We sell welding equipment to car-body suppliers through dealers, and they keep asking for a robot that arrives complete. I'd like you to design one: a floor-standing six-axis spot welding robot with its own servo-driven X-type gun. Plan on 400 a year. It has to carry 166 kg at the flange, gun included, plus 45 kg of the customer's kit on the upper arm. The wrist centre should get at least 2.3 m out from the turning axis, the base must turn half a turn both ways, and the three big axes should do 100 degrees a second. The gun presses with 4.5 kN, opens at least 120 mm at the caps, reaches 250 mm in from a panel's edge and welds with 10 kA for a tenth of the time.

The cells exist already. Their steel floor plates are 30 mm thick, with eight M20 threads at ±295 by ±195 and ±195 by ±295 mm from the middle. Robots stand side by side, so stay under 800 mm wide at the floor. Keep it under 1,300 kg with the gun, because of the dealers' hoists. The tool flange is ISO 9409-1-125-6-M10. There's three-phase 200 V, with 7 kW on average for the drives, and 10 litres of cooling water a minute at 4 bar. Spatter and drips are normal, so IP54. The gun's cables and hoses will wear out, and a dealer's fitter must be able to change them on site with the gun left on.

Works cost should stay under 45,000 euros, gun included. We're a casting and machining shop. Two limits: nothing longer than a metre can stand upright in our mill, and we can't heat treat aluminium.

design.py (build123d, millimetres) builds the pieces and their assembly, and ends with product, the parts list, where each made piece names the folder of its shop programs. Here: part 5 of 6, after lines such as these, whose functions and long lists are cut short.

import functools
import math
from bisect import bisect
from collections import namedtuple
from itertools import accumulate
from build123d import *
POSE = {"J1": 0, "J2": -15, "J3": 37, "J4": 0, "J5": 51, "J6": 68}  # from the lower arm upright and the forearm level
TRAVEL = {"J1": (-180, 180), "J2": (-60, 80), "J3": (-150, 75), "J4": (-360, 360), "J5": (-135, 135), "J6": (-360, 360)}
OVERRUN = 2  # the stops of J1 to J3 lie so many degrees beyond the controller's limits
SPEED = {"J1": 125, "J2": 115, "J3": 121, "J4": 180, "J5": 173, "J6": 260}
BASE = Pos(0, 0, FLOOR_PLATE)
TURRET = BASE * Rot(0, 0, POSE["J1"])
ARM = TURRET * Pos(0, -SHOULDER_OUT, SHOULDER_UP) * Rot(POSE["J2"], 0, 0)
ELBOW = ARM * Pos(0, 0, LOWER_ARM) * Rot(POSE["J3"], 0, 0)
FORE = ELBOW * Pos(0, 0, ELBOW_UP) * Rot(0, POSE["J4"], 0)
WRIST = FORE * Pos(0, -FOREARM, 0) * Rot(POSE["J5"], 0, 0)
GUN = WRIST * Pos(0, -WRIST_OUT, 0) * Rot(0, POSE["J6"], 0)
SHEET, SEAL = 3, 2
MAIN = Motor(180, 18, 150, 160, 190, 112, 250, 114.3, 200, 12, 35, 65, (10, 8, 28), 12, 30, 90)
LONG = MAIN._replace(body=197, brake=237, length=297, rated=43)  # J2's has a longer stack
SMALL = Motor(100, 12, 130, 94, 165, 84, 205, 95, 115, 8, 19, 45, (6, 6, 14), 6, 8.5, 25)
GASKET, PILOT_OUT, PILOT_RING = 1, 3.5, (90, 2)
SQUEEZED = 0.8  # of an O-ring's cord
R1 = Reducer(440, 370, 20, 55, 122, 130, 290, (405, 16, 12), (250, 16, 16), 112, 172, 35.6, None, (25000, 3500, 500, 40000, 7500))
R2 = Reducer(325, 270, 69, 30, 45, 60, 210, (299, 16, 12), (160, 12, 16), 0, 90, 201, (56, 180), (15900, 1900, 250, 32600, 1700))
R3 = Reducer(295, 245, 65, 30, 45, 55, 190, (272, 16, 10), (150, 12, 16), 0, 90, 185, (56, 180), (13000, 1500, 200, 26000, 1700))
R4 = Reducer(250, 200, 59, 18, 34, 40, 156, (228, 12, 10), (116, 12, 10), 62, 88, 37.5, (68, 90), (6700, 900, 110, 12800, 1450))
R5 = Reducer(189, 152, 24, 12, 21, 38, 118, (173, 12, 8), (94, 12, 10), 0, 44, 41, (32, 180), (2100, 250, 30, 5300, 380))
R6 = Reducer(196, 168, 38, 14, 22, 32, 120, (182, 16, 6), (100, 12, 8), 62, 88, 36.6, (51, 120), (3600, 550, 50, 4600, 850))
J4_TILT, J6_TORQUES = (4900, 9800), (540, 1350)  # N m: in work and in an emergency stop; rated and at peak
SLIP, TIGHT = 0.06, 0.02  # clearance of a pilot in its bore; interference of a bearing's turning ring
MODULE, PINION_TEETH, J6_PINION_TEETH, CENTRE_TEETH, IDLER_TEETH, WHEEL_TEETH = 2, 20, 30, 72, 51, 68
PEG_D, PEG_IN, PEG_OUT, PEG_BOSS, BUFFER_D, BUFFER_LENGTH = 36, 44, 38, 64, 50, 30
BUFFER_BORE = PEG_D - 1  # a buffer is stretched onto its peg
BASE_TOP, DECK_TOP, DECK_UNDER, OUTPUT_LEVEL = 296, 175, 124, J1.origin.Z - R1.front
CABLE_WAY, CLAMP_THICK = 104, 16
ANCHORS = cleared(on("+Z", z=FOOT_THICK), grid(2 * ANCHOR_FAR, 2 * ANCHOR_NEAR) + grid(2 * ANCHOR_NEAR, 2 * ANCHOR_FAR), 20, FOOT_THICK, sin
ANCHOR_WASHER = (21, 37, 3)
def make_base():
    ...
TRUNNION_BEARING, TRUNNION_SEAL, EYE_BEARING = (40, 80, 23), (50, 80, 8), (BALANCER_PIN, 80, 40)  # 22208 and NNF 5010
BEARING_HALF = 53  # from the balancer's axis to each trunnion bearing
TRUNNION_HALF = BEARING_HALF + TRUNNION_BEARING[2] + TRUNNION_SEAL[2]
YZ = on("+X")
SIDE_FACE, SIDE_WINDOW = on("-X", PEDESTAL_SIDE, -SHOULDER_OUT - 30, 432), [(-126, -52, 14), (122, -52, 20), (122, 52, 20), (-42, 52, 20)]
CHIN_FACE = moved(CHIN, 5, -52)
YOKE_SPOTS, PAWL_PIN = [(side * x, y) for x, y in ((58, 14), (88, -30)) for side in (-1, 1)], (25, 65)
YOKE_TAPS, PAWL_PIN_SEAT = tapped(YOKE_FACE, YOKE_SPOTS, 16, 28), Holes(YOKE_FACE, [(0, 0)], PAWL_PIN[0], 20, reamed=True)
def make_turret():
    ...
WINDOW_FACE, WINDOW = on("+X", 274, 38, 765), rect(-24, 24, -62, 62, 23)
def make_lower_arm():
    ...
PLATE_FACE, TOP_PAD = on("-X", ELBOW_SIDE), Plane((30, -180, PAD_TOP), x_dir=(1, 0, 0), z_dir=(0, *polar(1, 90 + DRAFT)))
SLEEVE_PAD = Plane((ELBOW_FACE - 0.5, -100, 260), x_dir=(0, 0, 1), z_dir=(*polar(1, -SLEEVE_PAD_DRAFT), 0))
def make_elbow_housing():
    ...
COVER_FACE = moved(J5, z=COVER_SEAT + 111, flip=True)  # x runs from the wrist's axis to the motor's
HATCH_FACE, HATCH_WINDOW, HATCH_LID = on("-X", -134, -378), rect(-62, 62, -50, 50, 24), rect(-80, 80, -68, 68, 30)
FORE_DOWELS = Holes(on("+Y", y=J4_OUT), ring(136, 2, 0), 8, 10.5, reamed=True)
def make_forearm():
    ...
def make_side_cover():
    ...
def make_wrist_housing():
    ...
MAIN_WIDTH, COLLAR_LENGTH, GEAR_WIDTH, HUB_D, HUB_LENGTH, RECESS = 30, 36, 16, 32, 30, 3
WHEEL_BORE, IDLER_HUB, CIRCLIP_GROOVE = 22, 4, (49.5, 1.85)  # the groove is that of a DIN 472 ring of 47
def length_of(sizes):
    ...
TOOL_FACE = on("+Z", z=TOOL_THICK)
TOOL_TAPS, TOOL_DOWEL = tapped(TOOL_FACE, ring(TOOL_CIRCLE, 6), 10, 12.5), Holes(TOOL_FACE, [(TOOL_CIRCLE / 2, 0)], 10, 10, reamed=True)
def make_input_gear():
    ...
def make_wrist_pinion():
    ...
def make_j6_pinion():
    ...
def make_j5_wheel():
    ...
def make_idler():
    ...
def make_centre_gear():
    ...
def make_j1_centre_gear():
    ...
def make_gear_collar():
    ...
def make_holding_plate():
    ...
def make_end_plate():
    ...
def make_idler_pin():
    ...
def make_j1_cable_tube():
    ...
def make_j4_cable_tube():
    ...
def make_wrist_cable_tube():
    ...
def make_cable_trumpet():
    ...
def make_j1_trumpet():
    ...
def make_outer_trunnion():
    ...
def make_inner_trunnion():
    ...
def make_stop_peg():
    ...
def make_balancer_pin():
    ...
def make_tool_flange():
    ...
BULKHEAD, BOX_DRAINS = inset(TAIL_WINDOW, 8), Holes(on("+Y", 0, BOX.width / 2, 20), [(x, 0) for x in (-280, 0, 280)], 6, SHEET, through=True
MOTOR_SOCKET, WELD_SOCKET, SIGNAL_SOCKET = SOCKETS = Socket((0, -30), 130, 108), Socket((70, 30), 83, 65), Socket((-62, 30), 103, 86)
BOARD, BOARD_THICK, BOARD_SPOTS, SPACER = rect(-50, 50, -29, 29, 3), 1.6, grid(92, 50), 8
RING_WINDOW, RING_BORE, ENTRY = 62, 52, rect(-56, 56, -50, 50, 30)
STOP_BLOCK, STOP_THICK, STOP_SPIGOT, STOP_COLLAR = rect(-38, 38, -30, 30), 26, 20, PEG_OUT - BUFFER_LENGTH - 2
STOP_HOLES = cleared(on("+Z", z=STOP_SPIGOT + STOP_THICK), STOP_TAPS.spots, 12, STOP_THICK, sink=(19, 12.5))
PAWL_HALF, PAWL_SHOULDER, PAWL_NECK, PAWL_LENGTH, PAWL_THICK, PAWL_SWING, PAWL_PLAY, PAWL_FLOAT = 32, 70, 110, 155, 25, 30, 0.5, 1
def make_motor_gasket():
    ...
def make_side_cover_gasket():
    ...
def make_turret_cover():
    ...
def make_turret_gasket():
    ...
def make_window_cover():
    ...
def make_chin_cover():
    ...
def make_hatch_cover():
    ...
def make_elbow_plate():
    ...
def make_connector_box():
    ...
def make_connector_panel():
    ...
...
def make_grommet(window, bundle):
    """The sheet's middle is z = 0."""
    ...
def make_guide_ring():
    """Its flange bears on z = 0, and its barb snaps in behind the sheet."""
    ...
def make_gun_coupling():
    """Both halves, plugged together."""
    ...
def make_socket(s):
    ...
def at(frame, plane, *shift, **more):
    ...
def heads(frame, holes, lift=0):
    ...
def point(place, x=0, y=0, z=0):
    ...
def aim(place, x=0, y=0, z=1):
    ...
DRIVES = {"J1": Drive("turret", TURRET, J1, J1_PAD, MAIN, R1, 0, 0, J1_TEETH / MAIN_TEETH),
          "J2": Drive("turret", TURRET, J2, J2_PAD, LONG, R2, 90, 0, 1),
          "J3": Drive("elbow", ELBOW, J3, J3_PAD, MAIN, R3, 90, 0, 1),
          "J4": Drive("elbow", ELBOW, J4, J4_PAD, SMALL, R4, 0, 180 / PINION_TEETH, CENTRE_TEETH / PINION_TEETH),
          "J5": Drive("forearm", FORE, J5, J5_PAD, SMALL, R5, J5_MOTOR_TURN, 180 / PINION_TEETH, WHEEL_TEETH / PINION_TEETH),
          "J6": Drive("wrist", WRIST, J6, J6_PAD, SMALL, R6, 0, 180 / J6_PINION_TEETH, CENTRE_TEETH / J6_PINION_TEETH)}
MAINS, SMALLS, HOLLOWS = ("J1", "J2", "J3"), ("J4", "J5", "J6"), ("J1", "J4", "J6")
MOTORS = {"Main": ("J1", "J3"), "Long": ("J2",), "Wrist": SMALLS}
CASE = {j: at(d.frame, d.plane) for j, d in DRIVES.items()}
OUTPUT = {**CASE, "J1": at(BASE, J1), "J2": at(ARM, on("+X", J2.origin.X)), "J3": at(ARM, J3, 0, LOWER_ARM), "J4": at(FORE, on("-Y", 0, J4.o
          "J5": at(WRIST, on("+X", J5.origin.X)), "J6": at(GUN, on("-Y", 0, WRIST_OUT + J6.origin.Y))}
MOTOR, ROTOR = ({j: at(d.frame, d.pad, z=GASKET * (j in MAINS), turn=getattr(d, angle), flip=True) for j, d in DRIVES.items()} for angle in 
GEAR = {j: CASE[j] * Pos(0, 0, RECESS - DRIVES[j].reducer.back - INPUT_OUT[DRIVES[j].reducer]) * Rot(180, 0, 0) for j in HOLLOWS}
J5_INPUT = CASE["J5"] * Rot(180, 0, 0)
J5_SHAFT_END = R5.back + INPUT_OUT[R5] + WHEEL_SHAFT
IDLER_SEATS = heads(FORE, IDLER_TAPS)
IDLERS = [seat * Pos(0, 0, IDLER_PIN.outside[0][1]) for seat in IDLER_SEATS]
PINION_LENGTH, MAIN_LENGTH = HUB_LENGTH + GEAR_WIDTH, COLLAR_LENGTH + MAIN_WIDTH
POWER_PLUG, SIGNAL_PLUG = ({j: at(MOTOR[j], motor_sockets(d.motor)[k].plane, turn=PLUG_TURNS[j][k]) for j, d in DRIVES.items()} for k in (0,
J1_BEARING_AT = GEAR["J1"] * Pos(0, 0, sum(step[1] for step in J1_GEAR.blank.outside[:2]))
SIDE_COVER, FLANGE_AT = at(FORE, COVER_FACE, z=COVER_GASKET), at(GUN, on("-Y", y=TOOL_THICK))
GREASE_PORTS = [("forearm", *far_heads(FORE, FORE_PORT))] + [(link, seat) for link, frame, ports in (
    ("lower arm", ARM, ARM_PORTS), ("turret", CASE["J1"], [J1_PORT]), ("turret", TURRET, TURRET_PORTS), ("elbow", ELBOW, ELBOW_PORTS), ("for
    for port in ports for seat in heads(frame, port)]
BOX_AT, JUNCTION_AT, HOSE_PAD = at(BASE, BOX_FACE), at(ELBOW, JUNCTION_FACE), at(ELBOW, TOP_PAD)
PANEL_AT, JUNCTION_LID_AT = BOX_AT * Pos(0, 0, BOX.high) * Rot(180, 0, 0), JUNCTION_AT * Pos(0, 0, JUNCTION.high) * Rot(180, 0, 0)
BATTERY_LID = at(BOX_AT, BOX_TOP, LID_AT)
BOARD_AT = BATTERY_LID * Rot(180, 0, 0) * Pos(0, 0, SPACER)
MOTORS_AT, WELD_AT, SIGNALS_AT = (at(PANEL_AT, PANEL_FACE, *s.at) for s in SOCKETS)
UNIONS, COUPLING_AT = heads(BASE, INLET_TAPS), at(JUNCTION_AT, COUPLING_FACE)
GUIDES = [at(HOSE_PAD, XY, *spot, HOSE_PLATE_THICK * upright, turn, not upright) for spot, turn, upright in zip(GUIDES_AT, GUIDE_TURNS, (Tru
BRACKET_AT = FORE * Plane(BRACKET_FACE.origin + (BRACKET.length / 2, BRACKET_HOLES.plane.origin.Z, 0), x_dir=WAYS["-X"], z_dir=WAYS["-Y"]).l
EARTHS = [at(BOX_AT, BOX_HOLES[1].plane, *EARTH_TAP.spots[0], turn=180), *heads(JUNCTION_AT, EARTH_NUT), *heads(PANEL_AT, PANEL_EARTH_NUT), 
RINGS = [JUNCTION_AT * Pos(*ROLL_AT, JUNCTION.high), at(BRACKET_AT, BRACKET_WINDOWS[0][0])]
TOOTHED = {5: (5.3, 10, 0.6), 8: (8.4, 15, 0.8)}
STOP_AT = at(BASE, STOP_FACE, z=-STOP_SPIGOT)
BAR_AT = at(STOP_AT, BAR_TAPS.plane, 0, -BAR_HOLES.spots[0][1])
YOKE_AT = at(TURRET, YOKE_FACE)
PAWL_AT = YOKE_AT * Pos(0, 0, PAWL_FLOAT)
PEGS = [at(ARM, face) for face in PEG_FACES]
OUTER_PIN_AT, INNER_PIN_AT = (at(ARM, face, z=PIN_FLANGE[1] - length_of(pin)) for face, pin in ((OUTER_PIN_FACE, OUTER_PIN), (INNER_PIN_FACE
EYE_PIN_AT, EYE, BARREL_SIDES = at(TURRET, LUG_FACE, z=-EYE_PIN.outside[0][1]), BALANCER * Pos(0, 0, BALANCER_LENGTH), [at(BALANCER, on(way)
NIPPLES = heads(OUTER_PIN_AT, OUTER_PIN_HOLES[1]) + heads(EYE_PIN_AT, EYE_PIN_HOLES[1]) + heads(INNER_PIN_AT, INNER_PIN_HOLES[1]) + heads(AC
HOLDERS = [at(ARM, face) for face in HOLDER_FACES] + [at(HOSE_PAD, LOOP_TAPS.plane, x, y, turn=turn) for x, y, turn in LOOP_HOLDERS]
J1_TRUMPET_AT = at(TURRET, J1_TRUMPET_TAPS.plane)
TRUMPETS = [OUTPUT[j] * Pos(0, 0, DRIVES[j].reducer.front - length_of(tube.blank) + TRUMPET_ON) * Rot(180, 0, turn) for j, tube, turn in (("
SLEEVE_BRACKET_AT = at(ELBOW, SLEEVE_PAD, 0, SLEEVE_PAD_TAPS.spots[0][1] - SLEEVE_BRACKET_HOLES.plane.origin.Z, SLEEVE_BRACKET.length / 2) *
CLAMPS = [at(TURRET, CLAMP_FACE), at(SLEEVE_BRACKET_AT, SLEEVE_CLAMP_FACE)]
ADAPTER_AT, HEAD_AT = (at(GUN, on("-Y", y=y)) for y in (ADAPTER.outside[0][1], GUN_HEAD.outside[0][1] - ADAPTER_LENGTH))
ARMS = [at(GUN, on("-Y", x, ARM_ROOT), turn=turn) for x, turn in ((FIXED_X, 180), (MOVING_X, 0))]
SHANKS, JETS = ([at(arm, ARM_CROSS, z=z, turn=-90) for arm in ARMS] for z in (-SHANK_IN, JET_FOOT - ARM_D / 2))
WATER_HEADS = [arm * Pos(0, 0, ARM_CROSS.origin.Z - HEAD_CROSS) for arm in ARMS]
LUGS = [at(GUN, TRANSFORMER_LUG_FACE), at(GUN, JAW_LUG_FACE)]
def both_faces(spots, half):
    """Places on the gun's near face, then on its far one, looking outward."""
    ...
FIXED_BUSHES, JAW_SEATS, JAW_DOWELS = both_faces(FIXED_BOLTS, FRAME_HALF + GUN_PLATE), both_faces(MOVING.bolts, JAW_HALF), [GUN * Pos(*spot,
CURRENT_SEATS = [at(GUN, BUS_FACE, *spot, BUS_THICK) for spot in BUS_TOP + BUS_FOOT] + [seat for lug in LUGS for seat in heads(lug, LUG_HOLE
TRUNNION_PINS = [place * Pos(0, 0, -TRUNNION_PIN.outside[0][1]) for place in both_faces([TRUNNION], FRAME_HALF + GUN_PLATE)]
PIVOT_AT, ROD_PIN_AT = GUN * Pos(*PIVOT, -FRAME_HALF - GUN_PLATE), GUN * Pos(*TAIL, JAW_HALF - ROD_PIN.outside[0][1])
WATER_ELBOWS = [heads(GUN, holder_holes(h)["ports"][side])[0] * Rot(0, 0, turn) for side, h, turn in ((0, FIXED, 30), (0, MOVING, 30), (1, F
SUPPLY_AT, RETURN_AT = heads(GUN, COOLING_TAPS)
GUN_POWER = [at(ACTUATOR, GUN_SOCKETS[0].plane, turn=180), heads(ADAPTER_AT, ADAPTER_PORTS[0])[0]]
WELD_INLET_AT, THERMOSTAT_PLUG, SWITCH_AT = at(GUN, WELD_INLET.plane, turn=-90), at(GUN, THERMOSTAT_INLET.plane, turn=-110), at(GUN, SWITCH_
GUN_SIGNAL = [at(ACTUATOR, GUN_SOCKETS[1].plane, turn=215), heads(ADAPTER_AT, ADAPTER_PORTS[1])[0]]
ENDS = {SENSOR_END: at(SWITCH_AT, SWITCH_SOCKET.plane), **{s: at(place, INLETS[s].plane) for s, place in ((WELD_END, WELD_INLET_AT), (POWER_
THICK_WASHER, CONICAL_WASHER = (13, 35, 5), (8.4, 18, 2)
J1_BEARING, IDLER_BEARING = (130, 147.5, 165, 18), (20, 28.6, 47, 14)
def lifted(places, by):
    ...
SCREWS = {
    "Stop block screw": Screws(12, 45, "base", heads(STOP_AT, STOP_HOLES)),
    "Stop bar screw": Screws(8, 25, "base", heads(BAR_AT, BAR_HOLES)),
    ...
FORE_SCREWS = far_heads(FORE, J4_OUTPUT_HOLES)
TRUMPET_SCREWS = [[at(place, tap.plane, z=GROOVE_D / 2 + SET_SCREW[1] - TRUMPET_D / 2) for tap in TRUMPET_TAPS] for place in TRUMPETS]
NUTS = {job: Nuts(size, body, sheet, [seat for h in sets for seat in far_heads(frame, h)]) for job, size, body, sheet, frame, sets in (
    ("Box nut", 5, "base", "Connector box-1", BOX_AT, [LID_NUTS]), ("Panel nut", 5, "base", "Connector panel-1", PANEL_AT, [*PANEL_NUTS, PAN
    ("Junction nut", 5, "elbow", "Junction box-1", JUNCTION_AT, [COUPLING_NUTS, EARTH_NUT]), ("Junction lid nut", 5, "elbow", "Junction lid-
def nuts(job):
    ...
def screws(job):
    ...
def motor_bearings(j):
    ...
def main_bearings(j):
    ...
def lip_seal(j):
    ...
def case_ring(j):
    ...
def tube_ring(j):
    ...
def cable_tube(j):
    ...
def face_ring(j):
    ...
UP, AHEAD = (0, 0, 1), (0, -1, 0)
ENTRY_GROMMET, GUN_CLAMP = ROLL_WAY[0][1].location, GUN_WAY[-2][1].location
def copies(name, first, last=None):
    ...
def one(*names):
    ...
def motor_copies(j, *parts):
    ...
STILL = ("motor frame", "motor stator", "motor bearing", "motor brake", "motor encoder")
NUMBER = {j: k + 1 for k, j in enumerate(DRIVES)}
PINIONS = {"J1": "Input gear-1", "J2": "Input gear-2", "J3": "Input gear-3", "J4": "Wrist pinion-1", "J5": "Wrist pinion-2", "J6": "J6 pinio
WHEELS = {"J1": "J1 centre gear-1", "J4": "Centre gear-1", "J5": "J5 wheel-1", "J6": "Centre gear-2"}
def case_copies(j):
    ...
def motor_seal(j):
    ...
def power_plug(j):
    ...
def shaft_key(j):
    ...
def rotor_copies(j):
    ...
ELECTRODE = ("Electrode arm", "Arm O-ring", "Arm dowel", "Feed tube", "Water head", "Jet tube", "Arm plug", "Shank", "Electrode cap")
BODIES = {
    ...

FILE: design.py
    "gun": one("Tool flange", "J6 reducer output", "Wrist cable tube", "Tool dowel", "Gun adapter", "Gun head", "Gun guard", "Transformer", "Bus bar", "Shunt lug", "Fixed holder", "Pivot pin", "Weld plug", "Thermostat plug",
               "Weld inlet", "Power feed-through", "Signal feed-through", "Power lead plug", "Signal lead plug", "Sensor plug", "Flow switch", "Orifice", "Blank plug", "Supply fitting", "Return fitting", "Gun cable clamp", *ELECTRODE)
    + ["Wrist tube O-ring-2", "Face O-ring-4", "Cable trumpet-2", "Water elbow-1", "Water elbow-3"] + copies("Trumpet screw", 3, 4)
    + [copy for name, last in (("Side plate", 2), ("Frame dowel", 4), ("Fixed insulator", 2), ("Trunnion pin", 2), ("Insulating bush", 8), ("Gun washer", 8), ("Conical washer", 6)) for copy in copies(name, 1, last)],
    "jaw": one("Moving holder", "Near lever", "Far lever", "Rod pin") + ["End plate-7", "Shunt lug-2", "Water elbow-2", "Water elbow-4"] + [f"{name}-2" for name in ELECTRODE]
    + [copy for name in ("Jaw link", "Pivot bush", "Rod bush") for copy in copies(name, 1, 2)] + copies("Jaw dowel", 1, 3) + copies("Gun washer", 9, 16) + copies("Conical washer", 7, 8),
    "actuator": one("Actuator housing", "Gun motor", "Gun power plug", "Gun signal plug") + ["Grease nipple-4"], "gun rod": one("Gun rod") + copies("Eye bush", 1, 2), "gun screw": one("Gun screw"),
    "balancer barrel": one("Balancer barrel") + copies("Trunnion bearing", 1, 2) + copies("Trunnion seal", 1, 2), "balancer rod": one("Balancer rod", "Balancer eye", "Eye bearing"),
    **{f"{j} rotor": rotor_copies(j) for j in DRIVES},
    **{f"{j} input": [wheel, f"{j} reducer input-1"] + {"J1": ["J1 bearing inner-1"], "J5": ["Wheel key-1", "End plate-4"]}.get(j, []) for j, wheel in WHEELS.items()},
    **{f"idler {k}": [f"Idler-{k}", f"Idler bearing outer-{k}", f"Idler circlip-{k}"] for k in (1, 2)},
}
for job, s in (SCREWS | NUTS).items():
    BODIES[s.body] += copies(job, 1, len(s.seats))
for k, (link, _) in enumerate(GREASE_PORTS):
    BODIES[link] += copies("Grease plug", k + 1)


def joint(name, on_body, moves, place, way=(0, 0, 1), kind="hinge", **more):
    return {"name": name, "type": kind, "on": on_body, "moves": moves, "at": point(place), "axis": aim(place, *way), **more}


LINKS = ["base", "turret", "lower arm", "elbow", "forearm", "wrist", "gun"]
SENSE = {"J1": -1, "J2": 1, "J3": 1, "J4": -1, "J5": 1, "J6": -1}  # of each axis against its plane
OPEN_TAIL = Vector(*PIVOT) + (Vector(*TAIL) - Vector(*PIVOT)).rotate(Axis.Z, -JAW_OPENS)
GUN_STROKE = round(ROD_OUT - (OPEN_TAIL - Vector(*TRUNNION)).length)
JOINTS = [
    *(joint(j, LINKS[k], LINKS[k + 1], CASE[j], (0, 0, SENSE[j]), range=[end - POSE[j] for end in TRAVEL[j]]) for k, j in enumerate(DRIVES)),
    *(joint(f"{j} rotor", d.link, f"{j} rotor", ROTOR[j]) for j, d in DRIVES.items()),
    *(joint(f"{j} input", DRIVES[j].link, f"{j} input", CASE[j]) for j in WHEELS),
    *(joint(f"idler {k + 1}", "forearm", f"idler {k + 1}", place, (0, 0, -1)) for k, place in enumerate(IDLERS)),
    joint("stop pawl", "turret", "stop pawl", PAWL_AT, range=[-PAWL_SWING, PAWL_SWING]),
    joint("balancer swing", "lower arm", "balancer barrel", BALANCER, (1, 0, 0)), joint("balancer stroke", "balancer barrel", "balancer rod", BALANCER, kind="slide"),
    joint("jaw", "gun", "jaw", GUN * Pos(*PIVOT)), joint("actuator swing", "gun", "actuator", ACTUATOR),
    joint("gun stroke", "actuator", "gun rod", ACTUATOR, (1, 0, 0), "slide", range=[0, GUN_STROKE]), joint("gun screw", "actuator", "gun screw", ACTUATOR, (1, 0, 0)),
]
STOPS = [{"joint": j, "at": end + side * OVERRUN - POSE[j], "between": pair} for j, pair in (("J2", ["Buffer-1", "Turret-1"]), ("J3", ["Buffer-2", "Elbow housing-1"]))
         for side, end in zip((-1, 1), TRAVEL[j])]  # J1 stops on its pawl, once the base's buffer has swung that to its end
COUPLES = [
    *({"follows": f"{j} input" if j in WHEELS else f"{j} rotor", "drive": j, "ratio": d.reducer.ratio, "between": one(f"{j} reducer input", f"{j} reducer output"), "unit": True} for j, d in DRIVES.items()),
    *({"follows": f"{j} rotor", "drive": f"{j} input", "ratio": -DRIVES[j].first, "between": [PINIONS[j], WHEELS[j]]} for j in HOLLOWS),
    {"follows": "idler 1", "drive": "J5 input", "ratio": -WHEEL_TEETH / IDLER_TEETH, "between": ["Idler-1", WHEELS["J5"]]},
    {"follows": "idler 2", "drive": "idler 1", "ratio": -1, "between": ["Idler-2", "Idler-1"]},
    {"follows": "J5 rotor", "drive": "idler 2", "ratio": IDLER_TEETH / PINION_TEETH, "between": [PINIONS["J5"], "Idler-2"]},
    {"follows": "gun screw", "drive": "gun stroke", "ratio": 360 / SCREW_LEAD, "between": one("Gun screw", "Gun rod"), "unit": True},
]
# With 166 kg on the wrist, the gun among them, and 45 kg on the upper arm, J3 holds 4200 N m at most. The balancer takes up to 8500 N m off J2, which leaves
# its motor 3700 at full reach forward, 5500 with the upper arm folded back at the forward end, and 6100 with the arm far over backward.
# All this is for a payload centred at the flange. A gun's centre 0.3 m further out adds up to 490, which makes 4690 on J3 and 6600 on J2.
EFFICIENCY = 0.85
RATINGS = [{"joint": j, "by": motor_copies(j, "motor stator", "motor rotor"), "rated": round(d.motor.rated * d.first * d.reducer.ratio * EFFICIENCY, -1),
            "peak": round(d.motor.peak * d.first * d.reducer.ratio * EFFICIENCY, -2), "speed": SPEED[j], "brake": True} for j, d in DRIVES.items()]
RATINGS[-1] |= dict(zip(("rated", "peak"), J6_TORQUES))  # J6's drive limits the motor's current to what the reducer bears
RATINGS.append({"joint": "gun stroke", "by": one("Gun motor", "Gun screw"), "rated": 5400, "peak": 16000, "speed": 250, "brake": True})
JOINS = [
    *([a, b, "press"] for a, b in (("J1 bearing inner-1", WHEELS["J1"]), ("J1 bearing outer-1", "Turret-1"), ("J1 tube seal-1", "Turret-1"), ("Wrist tube seal-1", "Elbow housing-1"), ("Wrist tube seal-2", "Wrist housing-1"),
                                    ("Eye bearing-1", "Balancer eye-1"), ("Buffer-3", "Stop block-1"), ("Pawl pin-1", "Turret-1"))),
    ["Guide ring-1", "Junction lid-1", "snap"], ["Guide ring-2", "Cable bracket-1", "snap"],
    *([f"{a}-{k}", f"{b}-1", "press"] for a, b in (("Trunnion bearing", "Balancer barrel"), ("Trunnion seal", "Balancer barrel"), ("Stop peg", "Lower arm"), ("Eye bush", "Gun rod")) for k in (1, 2)),
    *([copy, piece, "press"] for name, last, piece in (("Jaw dowel", 3, "Moving holder-1"), ("Frame dowel", 4, "Gun head-1")) for copy in copies(name, 1, last)),
    *([f"{a}-{k}", f"{b}-{k}", "press"] for a, b in (("Idler bearing outer", "Idler"), ("Pivot bush", "Jaw link"), ("Buffer", "Stop peg"), ("Arm dowel", "Electrode arm")) for k in (1, 2)),
    *([f"{a}-{k}", f"{b}-{k}", "press"] for a, b in (("Shank", "Electrode arm"), ("Electrode cap", "Shank")) for k in (1, 2)),  # self-holding tapers, tapped home and twisted out
    *([f"{tube}-{k}", f"Water head-{k}", how] for tube, how in (("Feed tube", "solder"), ("Jet tube", "glue")) for k in (1, 2)), *([f"Idler circlip-{k}", f"Idler-{k}", "snap"] for k in (1, 2)),
    *([copy, n.sheet, "press"] for job, n in NUTS.items() for copy in copies(job, 1, len(n.seats))),
    ["Rod bush-1", "Near lever-1", "press"], ["Rod bush-2", "Far lever-1", "press"], ["Tool dowel-1", "Tool flange-1", "press"], ["Cable clamp-1", "Base-1", "press"], ["Gun cable clamp-1", "Gun adapter-1", "press"],
    ["Balancer eye-1", "Balancer rod-1", "press"],  # the gas spring's maker screws the eye on
    ["Electrode arm-1", "Fixed holder-1", "clamp"], ["Electrode arm-2", "Moving holder-1", "clamp"],
]


# ---------------------------------------------------------------- order of assembly
def put(names, place=BASE, travel=100, way=(0, 0, 1)):
    return {"put": names if isinstance(names, list) else [names], "from": aim(place, *way), "travel": travel}


def group(name, first, *steps):
    return {"group": name, "steps": [{"put": first if isinstance(first, list) else [first]}, *steps]}


def each(name, places, travel=100, first=1):
    """Copies that come in along their own axes: one step for each direction."""
    ways = {}
    for k, place in enumerate(places):
        ways.setdefault(tuple(round(v, 4) for v in aim(place)), (place, []))[1].append(f"{name}-{first + k}")
    return [put(names, place, travel) for place, names in ways.values()]


def tighten(*jobs, travel=60):
    return [step for job in jobs for step in each(job, SCREWS[job].seats, SCREWS[job].length + travel)]


DOWN = (0, 0, -1)


def motor_steps(j):
    place, k = ROTOR[j], NUMBER[j]
    return [group(f"{j} motor", motor_copies(j, *STILL, "motor rotor"), *[put(f"Gear collar-{k}", place)] * (j in MAINS), put(shaft_key(j), place, 100, (1, 0, 0)), put(PINIONS[j], place),
                  put(f"Holding plate-{k}" if j in MAINS else f"End plate-{k - 3}", place), *tighten(f"{j} shaft screw"),
                  put(power_plug(j), POWER_PLUG[j]), put(f"Signal plug-{k}", SIGNAL_PLUG[j])),
            put(motor_seal(j), place, 300, DOWN), put(f"@{j} motor", place, 300, DOWN), *tighten(f"{j} motor screw", travel=250)]


def reducer_group(j, *steps):
    return group(f"{j} reducer", case_copies(j) + one(f"{j} reducer output", f"{j} reducer input"), put(f"{j} O-ring-1", CASE[j], 150, DOWN), *steps)


def hollow_steps(j, *more):
    return [reducer_group(j, put(WHEELS[j], GEAR[j]), *tighten(f"{j} gear screw"), *more), put(f"@{j} reducer", CASE[j], 300), *tighten(f"{j} case screw")]


def with_nuts(name, *jobs):
    return group(name, NUTS[jobs[0]].sheet, *(step for job in jobs for step in each(job, NUTS[job].seats, 12)))


def electrode_group(k, holder, clamp, *more):
    arm, shank = ARMS[k - 1], SHANKS[k - 1]
    return [group(f"feed {k}", f"Water head-{k}", put(f"Feed tube-{k}", arm, 60, DOWN)),
            group(f"arm {k}", f"Electrode arm-{k}", put(f"@feed {k}", arm, 320), put(f"Jet tube-{k}", shank), put([f"Arm O-ring-{k}", f"Arm dowel-{k}"], arm, 60, DOWN), put(f"Arm plug-{k}", arm)),
            group(f"electrode {k}", holder, put(f"@arm {k}", arm, 160), *tighten(clamp), put(f"Shank-{k}", shank), put(f"Electrode cap-{k}", shank),
                  put(f"Water elbow-{k}", GUN), put(f"Water elbow-{k + 2}", GUN, way=DOWN), *more)]


def plugs(first, last=None):
    return [put(f"Grease plug-{k}", GREASE_PORTS[k - 1][1], 60) for k in range(first, (last or first) + 1)]


def through_hatch(name, seat):
    """Off its seat on the forearm's web, to the middle, and out at the side."""
    x, _, z = (FORE.inverse() * seat).position
    return {"put": [name], "path": [list(Vector(point(FORE, *move)) - FORE.position) for move in ((0, -90, 0), (-x, 0, -z), (-200, 0, 0))]}


ORDER = [
    {"put": one("Base")}, put("Cable clamp-1", BASE, 200),  # the base stands on trestles until it is anchored
    put("Stop block-1", STOP_AT), *tighten("Stop block screw"), put("Buffer-3", STOP_AT), put("Stop bar-1", BAR_AT), *tighten("Stop bar screw"),
    group("turret", "Turret-1", put("J1 tube seal-1", CASE["J1"], 200),
          *hollow_steps("J1", put(one("J1 bearing inner", "J1 bearing outer"), GEAR["J1"])), put("J1 tube O-ring-1", CASE["J1"]), put("J1 cable tube-1", CASE["J1"], 300)),
    put("@turret", BASE, 400), *tighten("J1 output screw", travel=100),
    *({"put": copies(name, k + 1), "path": [[0, 0, 70], [x, y, 0]]} for k, (x, y) in enumerate(ANCHORS.spots) for name in ("Anchor washer", "Anchor bolt")),
    put("J1 trumpet-1"), *tighten("J1 trumpet screw"), *motor_steps("J1"),
    *(group(f"peg {k + 1}", f"Stop peg-{k + 1}", put(f"Buffer-{k + 1}", place)) for k, place in enumerate(PEGS)),
    group("lower arm", "Lower arm-1", put(["@peg 1", "@peg 2"], PEGS[0]), put("Inner trunnion-1", INNER_PIN_AT), *plugs(2, 3), put("Arm earth lug-1", EARTHS[3], 300), put("Arm earth washer-1", EARTHS[3], 300), *tighten("Arm earth screw", travel=300),
          reducer_group("J2", put("J2 face O-ring-1", CASE["J2"])), put("@J2 reducer", CASE["J2"], 200, DOWN), *tighten("J2 output screw")),
    put("@lower arm", CASE["J2"], 400), *tighten("J2 case screw", travel=150), *motor_steps("J2"),
    group("balancer", one("Balancer barrel", "Balancer rod", "Balancer eye"), put("Eye bearing-1", EYE, 100, (1, 0, 0)), *each("Trunnion bearing", BARREL_SIDES), *each("Trunnion seal", BARREL_SIDES)),
    {"put": ["@balancer"], "turn": {"at": point(BALANCER), "axis": aim(BALANCER, 1, 0, 0), "angle": -25}, "path": [[0, -300, -190]], "aside": {"Inner trunnion-1": [BEARING_HALF - TRUNNION_HALF - 0.5, 0, 0]}},
    put("Outer trunnion-1", OUTER_PIN_AT), *tighten("Outer trunnion screw", "Inner trunnion screw"), put("Grease nipple-1", OUTER_PIN_AT), put("Grease nipple-3", INNER_PIN_AT, 40),
    put("Balancer pin-1", EYE_PIN_AT, 200), *tighten("Balancer pin screw"), put("Grease nipple-2", EYE_PIN_AT),
    group("elbow", "Elbow housing-1", reducer_group("J3", put("Face O-ring-1", CASE["J3"])), put("@J3 reducer", CASE["J3"], 200), *tighten("J3 case screw"), put("Wrist tube seal-1", CASE["J4"], 200), *hollow_steps("J4"),
          put(["Wrist tube O-ring-1", "Face O-ring-2"], CASE["J4"]), put("J4 cable tube-1", CASE["J4"], 220), put("Cable trumpet-1", TRUMPETS[0], 60), *each("Trumpet screw", TRUMPET_SCREWS[0], 20)),
    put("@elbow", CASE["J3"], 300, DOWN), *tighten("J3 output screw", travel=120), *motor_steps("J3"), *motor_steps("J4"),
    group("forearm", "Forearm-1", put(copies("Forearm dowel", 1, 2), OUTPUT["J4"], 60, DOWN)), put("@forearm", OUTPUT["J4"]),
    *(through_hatch(f"J4 output screw-{k + 1}", seat) for k, seat in enumerate(FORE_SCREWS)), through_hatch("Grease plug-1", GREASE_PORTS[0][1]), put("Hatch cover-1", at(FORE, HATCH_FACE)), *tighten("Hatch screw"),
    reducer_group("J5", put("Wheel key-1", J5_INPUT, way=(1, 0, 0)), put("Face O-ring-3", CASE["J5"])), put("@J5 reducer", CASE["J5"], 300), *tighten("J5 case screw", travel=250), *motor_steps("J5"),
    put(WHEELS["J5"], J5_INPUT), put("End plate-4", J5_INPUT), *tighten("J5 wheel screw"),
    *(step for k in (1, 2) for step in (group(f"idler {k}", f"Idler-{k}", put([f"Idler bearing inner-{k}", f"Idler bearing outer-{k}"], IDLERS[0], 60, DOWN), put(f"Idler circlip-{k}", IDLERS[0], 30, DOWN)),
                                        put(f"Idler pin-{k}", IDLERS[0]), put(f"@idler {k}", IDLERS[0]))),
    put(copies("End plate", 5, 6), IDLERS[0]), *tighten("Idler screw"), put("Side cover gasket-1", SIDE_COVER), put("Side cover-1", SIDE_COVER), *tighten("Side cover screw"),
    group("bracket", "Cable bracket-1", put("Guide ring-2", RINGS[1], 40)), put("@bracket", FORE, 200, (1, 0, 0)), *tighten("Bracket screw", travel=200),
    group("wrist", "Wrist housing-1", put("Wrist tube seal-2", CASE["J6"], 150), *hollow_steps("J6"), put(["Wrist tube O-ring-2", "Face O-ring-4"], CASE["J6"]), put("Wrist cable tube-1", CASE["J6"], 200),
          put("Cable trumpet-2", TRUMPETS[1], 60), *each("Trumpet screw", TRUMPET_SCREWS[1], 20, 3), put("Tool flange-1", FLANGE_AT), *tighten("J6 output screw"), put("Tool dowel-1", FLANGE_AT)),
    put("@wrist", CASE["J5"], 300), *tighten("J5 output screw", travel=220), *motor_steps("J6"),
    *plugs(4, len(GREASE_PORTS)),
    # covers, boxes and brackets
    with_nuts("box", "Box nut"), put("@box", BOX_AT), *tighten("Box screw", travel=120), put("Bulkhead grommet-1", BOX_AT, 120),
    put("Base earth lug-1", BOX_AT, 120), put("Base earth washer-1", BOX_AT, 120), *tighten("Base earth screw", travel=120),
    with_nuts("bare panel", "Panel nut", "Socket nut"),
    group("panel", "@bare panel", put(one("Motor socket", "Weld socket", "Signal socket"), MOTORS_AT), *tighten("Socket screw"),
          put("Earth lug-2", PANEL_AT), put("Earth washer-2", PANEL_AT), *tighten("Panel earth screw")), put("@panel", BOX_AT), *tighten("Panel screw"), *each("Water inlet", UNIONS),
    group("batteries", "Battery lid-1", put(copies("Board spacer", 1, 4), BOARD_AT), put("Battery board-1", BOARD_AT), *tighten("Board screw")), put("@batteries", BATTERY_LID), *tighten("Battery lid screw"),
    put("Turret gasket-1", at(TURRET, SIDE_FACE)), put("Turret cover-1", at(TURRET, SIDE_FACE)), put("Chin cover-1", at(TURRET, CHIN_FACE), 40), put("Harness clamp-1"), *tighten("Turret cover screw", "Chin cover screw", "Harness clamp screw"),
    put("Pawl pin-1", YOKE_AT), put("Stop pawl-1", YOKE_AT), put("Stop yoke-1", YOKE_AT), *tighten("Stop yoke screw"),
    put("Window cover-1", HOLDERS[0]), *each("Hose holder", HOLDERS[:2]), *tighten("Window screw"), *tighten("Hose holder screw", travel=100),
    put("Elbow plate-1", at(ELBOW, PLATE_FACE), 300), *tighten("Elbow plate screw"),
    with_nuts("junction", "Junction nut"), put("@junction", JUNCTION_AT), *tighten("Junction box screw", travel=120), put("Entry grommet-1", JUNCTION_AT), put("Gun coupling-1", COUPLING_AT, 60),
    put("Earth lug-1", JUNCTION_AT, 120), put("Earth washer-1", JUNCTION_AT, 120), *tighten("Coupling screw", "Junction earth screw", travel=120),
    with_nuts("lid", "Junction lid nut"), put("@lid", JUNCTION_AT), *tighten("Junction lid screw"), put("Guide ring-1", JUNCTION_AT, 40),
    put("Sleeve bracket-1", at(ELBOW, SLEEVE_PAD)), *tighten("Sleeve bracket screw"), put("Harness clamp-2", CLAMPS[1]), *tighten("Sleeve clamp screw"),
    group("hose bracket", "Hose plate-1", *each("Hose guide", GUIDES), *tighten("Hose guide screw"), put(copies("Hose holder", 3, 4), HOSE_PAD), *tighten("Loop holder screw", travel=100)), put("@hose bracket", HOSE_PAD), *tighten("Hose plate screw"),
    # the gun
    put("Gun adapter-1", ADAPTER_AT), *tighten("Adapter screw"), *each("Blank plug", heads(ADAPTER_AT, ADAPTER_PORTS[2])),
    *(step for kind, place in (("Power", GUN_POWER[1]), ("Signal", GUN_SIGNAL[1]))
      for step in (group(f"{kind} lead", f"{kind} feed-through-1", put(f"{kind} lead plug-1", place, 40, DOWN)), put(f"@{kind} lead", place))),
    group("gun frame", "Gun head-1", put(copies("Frame dowel", 1, 4), HEAD_AT), put(copies("Side plate", 1, 2), HEAD_AT), *tighten("Frame screw")), put("@gun frame", HEAD_AT), *tighten("Head screw", travel=550),
    put("Gun cable clamp-1", HEAD_AT, 60),
    group("transformer", "Transformer-1", put("Shunt lug-1", LUGS[0]), put(copies("Conical washer", 5, 6), LUGS[0]), *tighten("Fixed lug screw"),
          put("Orifice-1", SUPPLY_AT, 60), put(one("Supply fitting", "Return fitting"), SUPPLY_AT, 60), put(one("Weld inlet", "Thermostat plug"), WELD_INLET_AT), put("Flow switch-1", SWITCH_AT), *tighten("Flow switch screw")),
    put("@transformer", GUN, 250, (1, 0, 0)), *tighten("Transformer screw"), put("Weld plug-1", ENDS[WELD_END], 40), put("Sensor plug-1", ENDS[SENSOR_END], 40),
    *electrode_group(1, "Fixed holder-1", "Fixed clamp screw", put("Fixed insulator-1", GUN), put("Fixed insulator-2", GUN, way=DOWN)), *electrode_group(2, "Moving holder-1", "Jaw clamp screw", *each("Jaw dowel", JAW_DOWELS)),
    put("@electrode 1", HEAD_AT, 200), *each("Insulating bush", FIXED_BUSHES, 60), *each("Gun washer", FIXED_BUSHES, 60), *tighten("Fixed holder bolt"),
    put("Bus bar-1", LUGS[0], 150), put(copies("Conical washer", 1, 4), LUGS[0]), *tighten("Bus bar screw", travel=100),
    put("Gun guard-1", LUGS[0]), *tighten("Guard screw"),
    group("actuator", one("Actuator housing", "Gun motor", "Gun screw", "Gun rod"), put("Gun power plug-1", GUN_POWER[0]), put("Gun signal plug-1", GUN_SIGNAL[0]), put("Eye bush-1", GUN, 60), put("Eye bush-2", GUN, 60, DOWN)),
    put("@actuator", ACTUATOR, 400, (1, 0, 0)), *each("Trunnion pin", TRUNNION_PINS), *tighten("Trunnion pin screw"), put("Grease nipple-4", GUN, 60),
    *(group(f"link {k + 1}", f"Jaw link-{k + 1}", put(f"Pivot bush-{k + 1}", GUN, 60, (0, 0, way))) for k, way in enumerate((1, -1))),
    *(group(f"lever {k + 1}", lever, put(f"Rod bush-{k + 1}", GUN, 60)) for k, lever in enumerate(one("Near lever", "Far lever"))),
    group("jaw", "@electrode 2", put("Shunt lug-2", LUGS[1]), put(copies("Conical washer", 7, 8), LUGS[1]), *tighten("Jaw lug screw"),
          *(put(name, GUN, way=way) for k, way in ((1, UP), (2, DOWN)) for name in (f"@link {k}", f"@lever {k}")),
          *each("Gun washer", JAW_SEATS, 60, 9), *tighten("Jaw bolt")),
    put("@jaw", GUN, 200, (-1, 0, 0)), put("Pivot pin-1", GUN, 200), *tighten("Pivot pin screw"), put("Rod pin-1", GUN, 150), put("End plate-7", GUN, way=DOWN), *tighten("Rod pin screw"),
]


if __name__ == "__main__":
    assembly = Compound(children=[
        BASE * make_base(),  # Base-1
        *[seat * make_ring(*ANCHOR_WASHER) for seat in heads(BASE, ANCHORS)],  # Anchor washer
        *[seat * make_anchor() for seat in heads(BASE, ANCHORS, ANCHOR_WASHER[2])],  # Anchor bolt
        STOP_AT * make_stop_block(),  # Stop block-1
        BAR_AT * make_stop_bar(),  # Stop bar-1
        *screws("Stop block screw"),  # Stop block screw
        *screws("Stop bar screw"),  # Stop bar screw
        BOX_AT * make_connector_box(),  # Connector box-1

        BOX_AT * Pos(0, 0, SHEET / 2) * make_grommet(BULKHEAD, places(IN_BULKHEAD)),  # Bulkhead grommet-1
        PANEL_AT * make_connector_panel(),  # Connector panel-1
        MOTORS_AT * make_socket(MOTOR_SOCKET),  # Motor socket-1
        WELD_AT * make_socket(WELD_SOCKET),  # Weld socket-1
        SIGNALS_AT * make_socket(SIGNAL_SOCKET),  # Signal socket-1
        *[seat * make_water_union() for seat in UNIONS],  # Water inlet
        EARTHS[0] * make_ring_lug(8),  # Base earth lug-1
        EARTHS[0] * Pos(0, 0, 1) * make_ring(*TOOTHED[8]),  # Base earth washer-1
        *screws("Base earth screw"),  # Base earth screw
        *screws("Panel earth screw"),  # Panel earth screw
        *nuts("Box nut"),  # Box nut
        *nuts("Panel nut"),  # Panel nut
        *nuts("Socket nut"),  # Socket nut
        BATTERY_LID * make_battery_lid(),  # Battery lid-1
        BOARD_AT * make_battery_board(),  # Battery board-1
        *[BOARD_AT * Pos(*spot, -SPACER) * make_spacer() for spot in BOARD_SPOTS],  # Board spacer
        *screws("Box screw"),  # Box screw
        *screws("Panel screw"),  # Panel screw
        *screws("Socket screw"),  # Socket screw
        *screws("Battery lid screw"),  # Battery lid screw
        *screws("Board screw"),  # Board screw
        TURRET * make_turret(),  # Turret-1
        ARM * make_lower_arm(),  # Lower arm-1
        ELBOW * make_elbow_housing(),  # Elbow housing-1
        FORE * make_forearm(),  # Forearm-1
        WRIST * make_wrist_housing(),  # Wrist housing-1
        FLANGE_AT * make_tool_flange(),  # Tool flange-1
        *[MOTOR[j] * make_motor_frame(MAIN) for j in MOTORS["Main"]],  # Main motor frame
        *[MOTOR[j] * make_motor_stator(MAIN) for j in MOTORS["Main"]],  # Main motor stator
        *[MOTOR[j] * make_motor_brake(MAIN) for j in MOTORS["Main"]],  # Main motor brake
        *[MOTOR[j] * make_motor_encoder(MAIN) for j in MOTORS["Main"]],  # Main motor encoder
        *[bearing for j in MOTORS["Main"] for bearing in motor_bearings(j)],  # Main motor bearing
        *[ROTOR[j] * make_motor_rotor(MAIN) for j in MOTORS["Main"]],  # Main motor rotor
        MOTOR["J2"] * make_motor_frame(LONG),  # Long motor frame-1
        MOTOR["J2"] * make_motor_stator(LONG),  # Long motor stator-1
        MOTOR["J2"] * make_motor_brake(LONG),  # Long motor brake-1
        MOTOR["J2"] * make_motor_encoder(LONG),  # Long motor encoder-1
        *motor_bearings("J2"),  # Long motor bearing
        ROTOR["J2"] * make_motor_rotor(LONG),  # Long motor rotor-1
        *[at(ROTOR[j], key_place(MAIN)) * make_key(*MAIN.key) for j in MAINS],  # Main key
        *[MOTOR[j] * make_motor_frame(SMALL) for j in SMALLS],  # Wrist motor frame
        *[MOTOR[j] * make_motor_stator(SMALL) for j in SMALLS],  # Wrist motor stator
        *[MOTOR[j] * make_motor_brake(SMALL) for j in SMALLS],  # Wrist motor brake
        *[MOTOR[j] * make_motor_encoder(SMALL) for j in SMALLS],  # Wrist motor encoder
        *[bearing for j in SMALLS for bearing in motor_bearings(j)],  # Wrist motor bearing
        *[ROTOR[j] * make_motor_rotor(SMALL) for j in SMALLS],  # Wrist motor rotor
        *[at(ROTOR[j], key_place(SMALL)) * make_key(*SMALL.key) for j in SMALLS],  # Wrist key
        *[POWER_PLUG[j] * make_angled(MAIN_THREAD) for j in MAINS],  # Main power plug
        *[POWER_PLUG[j] * make_angled(POWER_THREAD) for j in SMALLS],  # Power plug
        *[place * make_angled(SIGNAL_THREAD) for place in SIGNAL_PLUG.values()],  # Signal plug
        *[at(DRIVES[j].frame, DRIVES[j].pad) * make_motor_gasket() for j in MAINS],  # Motor gasket
        *[MOTOR[j] * Pos(0, 0, PILOT_OUT + SQUEEZED * PILOT_RING[1] / 2) * make_o_ring(*PILOT_RING) for j in SMALLS],  # Pilot O-ring
        *[ROTOR[j] * make_gear_collar() for j in MAINS],  # Gear collar
        *[ROTOR[j] * Pos(0, 0, COLLAR_LENGTH) * make_input_gear() for j in MAINS],  # Input gear
        *[ROTOR[j] * Pos(0, 0, MAIN_LENGTH) * make_holding_plate() for j in MAINS],  # Holding plate
        *[ROTOR[j] * make_wrist_pinion() for j in ("J4", "J5")],  # Wrist pinion
        ROTOR["J6"] * make_j6_pinion(),  # J6 pinion-1
        *[ROTOR[j] * Pos(0, 0, PINION_LENGTH) * make_end_plate() for j in SMALLS],  # End plate
        CASE["J1"] * make_reducer_case(R1),  # J1 reducer case-1
        *main_bearings("J1"),  # J1 reducer bearing
        lip_seal("J1"),  # J1 reducer seal-1
        OUTPUT["J1"] * make_reducer_output(R1),  # J1 reducer output-1
        CASE["J1"] * make_reducer_input(R1),  # J1 reducer input-1
        case_ring("J1"),  # J1 O-ring-1
        *screws("J1 case screw"),  # J1 case screw
        *screws("J1 output screw"),  # J1 output screw
        *screws("J1 motor screw"),  # J1 motor screw
        *screws("J1 shaft screw"),  # J1 shaft screw
        GEAR["J1"] * make_j1_centre_gear(),  # J1 centre gear-1
        *screws("J1 gear screw"),  # J1 gear screw
        J1_BEARING_AT * make_ring(J1_BEARING[0], J1_BEARING[1] - SLIP, J1_BEARING[3], 1),  # J1 bearing inner-1
        J1_BEARING_AT * make_ring(*J1_BEARING[1:], 1),  # J1 bearing outer-1
        CASE["J1"] * Pos(0, 0, -107) * make_ring(110, 130, 12),  # J1 tube seal-1
        cable_tube("J1") * make_j1_cable_tube(),  # J1 cable tube-1
        tube_ring("J1"),  # J1 tube O-ring-1
        J1_TRUMPET_AT * make_j1_trumpet(),  # J1 trumpet-1
        *screws("J1 trumpet screw"),  # J1 trumpet screw
        BASE * Pos(0, 0, OUTPUT_LEVEL - CLAMP_THICK - 1) * make_cable_clamp(),  # Cable clamp-1
        CASE["J2"] * make_reducer_case(R2),  # J2 reducer case-1
        *main_bearings("J2"),  # J2 reducer bearing
        lip_seal("J2"),  # J2 reducer seal-1
        OUTPUT["J2"] * make_reducer_output(R2),  # J2 reducer output-1
        CASE["J2"] * make_reducer_input(R2),  # J2 reducer input-1
        case_ring("J2"),  # J2 O-ring-1
        *screws("J2 case screw"),  # J2 case screw
        *screws("J2 output screw"),  # J2 output screw
        *screws("J2 motor screw"),  # J2 motor screw
        *screws("J2 shaft screw"),  # J2 shaft screw
        CASE["J3"] * make_reducer_case(R3),  # J3 reducer case-1
        *main_bearings("J3"),  # J3 reducer bearing
        lip_seal("J3"),  # J3 reducer seal-1
        OUTPUT["J3"] * make_reducer_output(R3),  # J3 reducer output-1
        CASE["J3"] * make_reducer_input(R3),  # J3 reducer input-1
        case_ring("J3"),  # J3 O-ring-1
        *screws("J3 case screw"),  # J3 case screw
        *screws("J3 output screw"),  # J3 output screw
        *screws("J3 motor screw"),  # J3 motor screw
        *screws("J3 shaft screw"),  # J3 shaft screw
        CASE["J4"] * make_reducer_case(R4),  # J4 reducer case-1
        *main_bearings("J4"),  # J4 reducer bearing
        lip_seal("J4"),  # J4 reducer seal-1
        OUTPUT["J4"] * make_reducer_output(R4),  # J4 reducer output-1
        CASE["J4"] * make_reducer_input(R4),  # J4 reducer input-1
        case_ring("J4"),  # J4 O-ring-1
        *screws("J4 case screw"),  # J4 case screw
        *[seat * make_captive_screw() for seat in FORE_SCREWS],  # J4 output screw
        *screws("J4 motor screw"),  # J4 motor screw
        *screws("J4 shaft screw"),  # J4 shaft screw
        *[at(FORE, FORE_DOWELS.plane, *spot, -FORE_DOWELS.depth) * make_dowel(8, 20) for spot in FORE_DOWELS.spots],  # Forearm dowel
        at(FORE, HATCH_FACE) * make_hatch_cover(),  # Hatch cover-1
        *screws("Hatch screw"),  # Hatch screw
        CASE["J5"] * make_reducer_case(R5),  # J5 reducer case-1
        *main_bearings("J5"),  # J5 reducer bearing
        lip_seal("J5"),  # J5 reducer seal-1
        OUTPUT["J5"] * make_reducer_output(R5),  # J5 reducer output-1
        J5_INPUT * make_reducer_input(R5),  # J5 reducer input-1
        case_ring("J5"),  # J5 O-ring-1
        *screws("J5 case screw"),  # J5 case screw
        *screws("J5 output screw"),  # J5 output screw
        *screws("J5 motor screw"),  # J5 motor screw
        *screws("J5 shaft screw"),  # J5 shaft screw
        at(J5_INPUT, key_place(WHEEL_END, J5_SHAFT_END)) * make_wheel_key(),  # Wheel key-1
        J5_INPUT * Pos(0, 0, J5_SHAFT_END - WHEEL_SHAFT) * make_j5_wheel(),  # J5 wheel-1
        J5_INPUT * Pos(0, 0, J5_SHAFT_END + 1) * make_end_plate(),  # End plate-4
        *[seat * make_idler_pin() for seat in IDLER_SEATS],  # Idler pin
        *[place * make_ring(*IDLER_BEARING[:2], IDLER_BEARING[3], 0.5) for place in IDLERS],  # Idler bearing inner
        *[place * make_ring(IDLER_BEARING[1] + SLIP, *IDLER_BEARING[2:], 0.5) for place in IDLERS],  # Idler bearing outer
        *[place * make_idler() for place in lifted(IDLERS, -IDLER_HUB)],  # Idler
        *[place * make_circlip() for place in lifted(IDLERS, -1.8)],  # Idler circlip
        *[place * make_end_plate() for place in lifted(IDLERS, IDLER_BEARING[3])],  # End plate
        *screws("J5 wheel screw"),  # J5 wheel screw
        *screws("Idler screw"),  # Idler screw
        at(FORE, COVER_FACE) * make_side_cover_gasket(),  # Side cover gasket-1
        SIDE_COVER * make_side_cover(),  # Side cover-1
        *screws("Side cover screw"),  # Side cover screw
        BRACKET_AT * make_cable_bracket(),  # Cable bracket-1
        *[place * make_guide_ring() for place in RINGS],  # Guide ring
        *screws("Bracket screw"),  # Bracket screw
        CASE["J6"] * make_reducer_case(R6),  # J6 reducer case-1
        *main_bearings("J6"),  # J6 reducer bearing
        lip_seal("J6"),  # J6 reducer seal-1
        OUTPUT["J6"] * make_reducer_output(R6),  # J6 reducer output-1
        CASE["J6"] * make_reducer_input(R6),  # J6 reducer input-1
        case_ring("J6"),  # J6 O-ring-1
        *screws("J6 case screw"),  # J6 case screw
        *screws("J6 output screw"),  # J6 output screw
        *screws("J6 motor screw"),  # J6 motor screw
        *screws("J6 shaft screw"),  # J6 shaft screw
        *[GEAR[j] * make_centre_gear() for j in ("J4", "J6")],  # Centre gear
        *screws("J4 gear screw"),  # J4 gear screw
        *screws("J6 gear screw"),  # J6 gear screw
        cable_tube("J4") * make_j4_cable_tube(),  # J4 cable tube-1
        cable_tube("J6") * make_wrist_cable_tube(),  # Wrist cable tube-1
        *[place * make_cable_trumpet() for place in TRUMPETS],  # Cable trumpet
        *[seat * make_set_screw() for pair in TRUMPET_SCREWS for seat in pair],  # Trumpet screw
        face_ring("J2"),  # J2 face O-ring-1
        *[face_ring(j) for j in ("J3", *SMALLS)],  # Face O-ring
        *[tube_ring(j) for j in ("J4", "J6")],  # Wrist tube O-ring
        *[CASE[j] * Pos(0, 0, z) * make_ring(60, 75, 8) for j, z in (("J4", -100), ("J6", -69))],  # Wrist tube seal
        *[place * make_plug(10) for _, place in GREASE_PORTS],  # Grease plug
        BALANCER * make_balancer_barrel(),  # Balancer barrel-1
        BALANCER * make_balancer_rod(),  # Balancer rod-1
        EYE * make_balancer_eye(),  # Balancer eye-1
        *[place * make_ring(TRUNNION_BEARING[0], TRUNNION_BEARING[1] + TIGHT, TRUNNION_BEARING[2], 1) for place in BARREL_SIDES],  # Trunnion bearing
        *[place * make_ring(*TRUNNION_SEAL) for place in lifted(BARREL_SIDES, TRUNNION_BEARING[2])],  # Trunnion seal
        at(EYE, YZ, z=-EYE_BEARING[2] / 2) * make_ring(EYE_BEARING[0], EYE_BEARING[1] + TIGHT, EYE_BEARING[2], 0.6),  # Eye bearing-1
        OUTER_PIN_AT * make_outer_trunnion(),  # Outer trunnion-1
        INNER_PIN_AT * make_inner_trunnion(),  # Inner trunnion-1
        EYE_PIN_AT * make_balancer_pin(),  # Balancer pin-1
        *[seat * make_nipple() for seat in NIPPLES],  # Grease nipple
        *screws("Outer trunnion screw"),  # Outer trunnion screw
        *screws("Inner trunnion screw"),  # Inner trunnion screw
        *screws("Balancer pin screw"),  # Balancer pin screw
        at(TURRET, SIDE_FACE) * make_turret_gasket(),  # Turret gasket-1
        at(TURRET, SIDE_FACE, z=SEAL) * make_turret_cover(),  # Turret cover-1
        at(TURRET, CHIN_FACE) * make_chin_cover(),  # Chin cover-1
        YOKE_AT * make_stop_yoke(),  # Stop yoke-1
        PAWL_AT * make_stop_pawl(),  # Stop pawl-1
        YOKE_AT * Pos(0, 0, -PAWL_PIN_SEAT.depth) * make_dowel(*PAWL_PIN),  # Pawl pin-1
        *[place * make_stop_peg() for place in lifted(PEGS, -PEG_IN)],  # Stop peg
        *[place * make_ring(BUFFER_BORE, BUFFER_D, BUFFER_LENGTH) for place in lifted([*PEGS, at(STOP_AT, STOP_HOLES.plane)], STOP_COLLAR)],  # Buffer
        EARTHS[3] * make_ring_lug(8),  # Arm earth lug-1
        EARTHS[3] * Pos(0, 0, 1) * make_ring(*TOOTHED[8]),  # Arm earth washer-1
        *screws("Arm earth screw"),  # Arm earth screw
        *[place * make_harness_clamp() for place in CLAMPS],  # Harness clamp
        SLEEVE_BRACKET_AT * make_sleeve_bracket(),  # Sleeve bracket-1
        *screws("Sleeve bracket screw"),  # Sleeve bracket screw
        *screws("Sleeve clamp screw"),  # Sleeve clamp screw
        *screws("Turret cover screw"),  # Turret cover screw
        *screws("Chin cover screw"),  # Chin cover screw
        *screws("Stop yoke screw"),  # Stop yoke screw
        *screws("Harness clamp screw"),  # Harness clamp screw
        at(ARM, WINDOW_FACE) * make_window_cover(),  # Window cover-1
        *[place * make_hose_holder() for place in HOLDERS],  # Hose holder
        *screws("Window screw"),  # Window screw
        *screws("Hose holder screw"),  # Hose holder screw
        *screws("Loop holder screw"),  # Loop holder screw
        at(ELBOW, PLATE_FACE) * make_elbow_plate(),  # Elbow plate-1
        JUNCTION_AT * make_junction_box(),  # Junction box-1
        ENTRY_GROMMET * make_grommet(ENTRY, [(0, 0, RING_BORE), *places(IN_ENTRY)]),  # Entry grommet-1
        *[place * make_ring_lug(5) for place in EARTHS[1:3]],  # Earth lug
        *[place * make_ring(*TOOTHED[5]) for place in lifted(EARTHS[1:3], 1)],  # Earth washer
        *screws("Junction earth screw"),  # Junction earth screw
        *nuts("Junction nut"),  # Junction nut
        *nuts("Junction lid nut"),  # Junction lid nut
        COUPLING_AT * make_gun_coupling(),  # Gun coupling-1
        *screws("Coupling screw"),  # Coupling screw
        JUNCTION_LID_AT * make_junction_lid(),  # Junction lid-1
        HOSE_PAD * make_hose_plate(),  # Hose plate-1
        *[place * make_hose_guide() for place in GUIDES],  # Hose guide
        *screws("Elbow plate screw"),  # Elbow plate screw
        *screws("Junction box screw"),  # Junction box screw
        *screws("Junction lid screw"),  # Junction lid screw
        *screws("Hose plate screw"),  # Hose plate screw
        *screws("Hose guide screw"),  # Hose guide screw
        at(FLANGE_AT, TOOL_FACE, *TOOL_DOWEL.spots[0], -TOOL_DOWEL.depth) * make_dowel(10, 20),  # Tool dowel-1
        ADAPTER_AT * make_gun_adapter(),  # Gun adapter-1
        heads(ADAPTER_AT, ADAPTER_PORTS[2])[0] * make_plug(POWER_THREAD),  # Blank plug-1
        GUN_CLAMP * make_gun_cable_clamp(),  # Gun cable clamp-1
        HEAD_AT * make_gun_head(),  # Gun head-1
        *[seat * make_dowel(*FRAME_DOWEL) for seat in heads(HEAD_AT, HEAD_DOWELS, -HEAD_DOWELS.depth)],  # Frame dowel
        *[GUN * Pos(0, 0, z) * make_side_plate() for z in (FRAME_HALF, -FRAME_HALF - GUN_PLATE)],  # Side plate
        at(GUN, GUARD_FACE) * make_gun_guard(),  # Gun guard-1
        GUN * make_transformer(),  # Transformer-1
        at(GUN, BUS_FACE) * make_bus_bar(),  # Bus bar-1
        *[place * make_shunt_lug() for place in LUGS],  # Shunt lug
        GUN * make_fixed_holder(),  # Fixed holder-1
        GUN * make_moving_holder(),  # Moving holder-1
        *[GUN * Pos(0, 0, z) * make_fixed_insulator() for z in (FIXED.half, -FRAME_HALF)],  # Fixed insulator
        *[GUN * Pos(0, 0, z) * make_jaw_link() for z in (JAW_HALF - GUN_PLATE, -JAW_HALF)],  # Jaw link
        GUN * Pos(0, 0, JAW_HALF - GUN_PLATE) * make_near_lever(),  # Near lever-1
        GUN * Pos(0, 0, -JAW_HALF) * make_far_lever(),  # Far lever-1
        *[place * make_dowel(*JAW_DOWEL) for place in JAW_DOWELS],  # Jaw dowel
        *[place * make_rod_bush() for place in both_faces([TAIL], HOLDER_HALF + 1)],  # Rod bush
        *[place * make_eye_bush() for place in both_faces([TAIL], ROD_EYE_HALF - EYE_BUSH.outside[0][1])],  # Eye bush
        *[place * make_insulating_bush() for place in lifted(FIXED_BUSHES, -BUSH_LENGTH)],  # Insulating bush
        *[place * make_ring(*THICK_WASHER) for place in lifted(FIXED_BUSHES, BUSH_FLANGE[1]) + JAW_SEATS],  # Gun washer
        *[seat * make_ring(*CONICAL_WASHER) for seat in CURRENT_SEATS],  # Conical washer
        *[place * make_pivot_bush() for place in both_faces([PIVOT], HOLDER_HALF)],  # Pivot bush
        PIVOT_AT * make_pivot_pin(),  # Pivot pin-1
        *[place * make_trunnion_pin() for place in TRUNNION_PINS],  # Trunnion pin
        ROD_PIN_AT * make_rod_pin(),  # Rod pin-1
        ROD_PIN_AT * Rot(180, 0, 0) * make_end_plate(),  # End plate-7
        ACTUATOR * make_actuator_housing(),  # Actuator housing-1
        ACTUATOR * make_gun_motor(),  # Gun motor-1
        ACTUATOR * make_gun_screw(),  # Gun screw-1
        ACTUATOR * make_gun_rod(),  # Gun rod-1
        *[place * make_electrode_arm() for place in ARMS],  # Electrode arm
        *[place * make_plug(14) for place in lifted(ARMS, ARM_LENGTH)],  # Arm plug
        *[place * Pos(ARM_DOWEL_AT, 0) * make_dowel(*ARM_DOWEL) for place in lifted(ARMS, -ARM_DOWEL_HOLE.depth)],  # Arm dowel
        *[place * make_o_ring(*ARM_RING) for place in lifted(ARMS, ARM_RING_SEAT.depth / 2)],  # Arm O-ring
        *[place * make_feed_tube() for place in lifted(ARMS, ARM_ROOT - TUBE_END_Y + 0.5)],  # Feed tube
        *[place * make_water_head() for place in WATER_HEADS],  # Water head
        *[place * make_jet_tube() for place in JETS],  # Jet tube
        *[place * make_shank() for place in SHANKS],  # Shank
        *[place * make_cap() for place in lifted(SHANKS, SHANK_LENGTH - CAP_ON)],  # Electrode cap
        *[place * make_fitting(ELBOW_FITTING) for place in WATER_ELBOWS],  # Water elbow
        SUPPLY_AT * make_fitting(SUPPLY_FITTING),  # Supply fitting-1
        RETURN_AT * make_fitting(RETURN_FITTING),  # Return fitting-1
        THERMOSTAT_PLUG * make_angled(SIGNAL_THREAD),  # Thermostat plug-1
        SUPPLY_AT * Pos(0, 0, length_of(ORIFICE) - COOLING_TAPS.depth) * make_orifice(),  # Orifice-1
        SWITCH_AT * make_flow_switch(),  # Flow switch-1
        *screws("Flow switch screw"),  # Flow switch screw
        GUN_POWER[0] * make_angled(POWER_THREAD),  # Gun power plug-1
        GUN_SIGNAL[0] * make_angled(SIGNAL_THREAD),  # Gun signal plug-1
        GUN_POWER[1] * make_angled(POWER_THREAD, POWER_LEAD_END),  # Power feed-through-1

        GUN_SIGNAL[1] * make_angled(SIGNAL_THREAD, SIGNAL_LEAD_END),  # Signal feed-through-1
        WELD_INLET_AT * make_angled(WELD_THREAD, WELD_END),  # Weld inlet-1
        ENDS[WELD_END] * make_straight(WELD_END),  # Weld plug-1
        ENDS[POWER_LEAD_END] * make_straight(POWER_LEAD_END),  # Power lead plug-1
        ENDS[SIGNAL_LEAD_END] * make_straight(SIGNAL_LEAD_END),  # Signal lead plug-1
        ENDS[SENSOR_END] * make_straight(SENSOR_END),  # Sensor plug-1
        *screws("Adapter screw"),  # Adapter screw
        *screws("Head screw"),  # Head screw
        *screws("Frame screw"),  # Frame screw
        *screws("Guard screw"),  # Guard screw
        *screws("Transformer screw"),  # Transformer screw
        *screws("Bus bar screw"),  # Bus bar screw
        *screws("Fixed lug screw"),  # Fixed lug screw
        *screws("Jaw lug screw"),  # Jaw lug screw
        *screws("Fixed holder bolt"),  # Fixed holder bolt
        *screws("Jaw bolt"),  # Jaw bolt
        *screws("Fixed clamp screw"),  # Fixed clamp screw
        *screws("Jaw clamp screw"),  # Jaw clamp screw
        *screws("Pivot pin screw"),  # Pivot pin screw
        *screws("Trunnion pin screw"),  # Trunnion pin screw
        *screws("Rod pin screw"),  # Rod pin screw
    ])
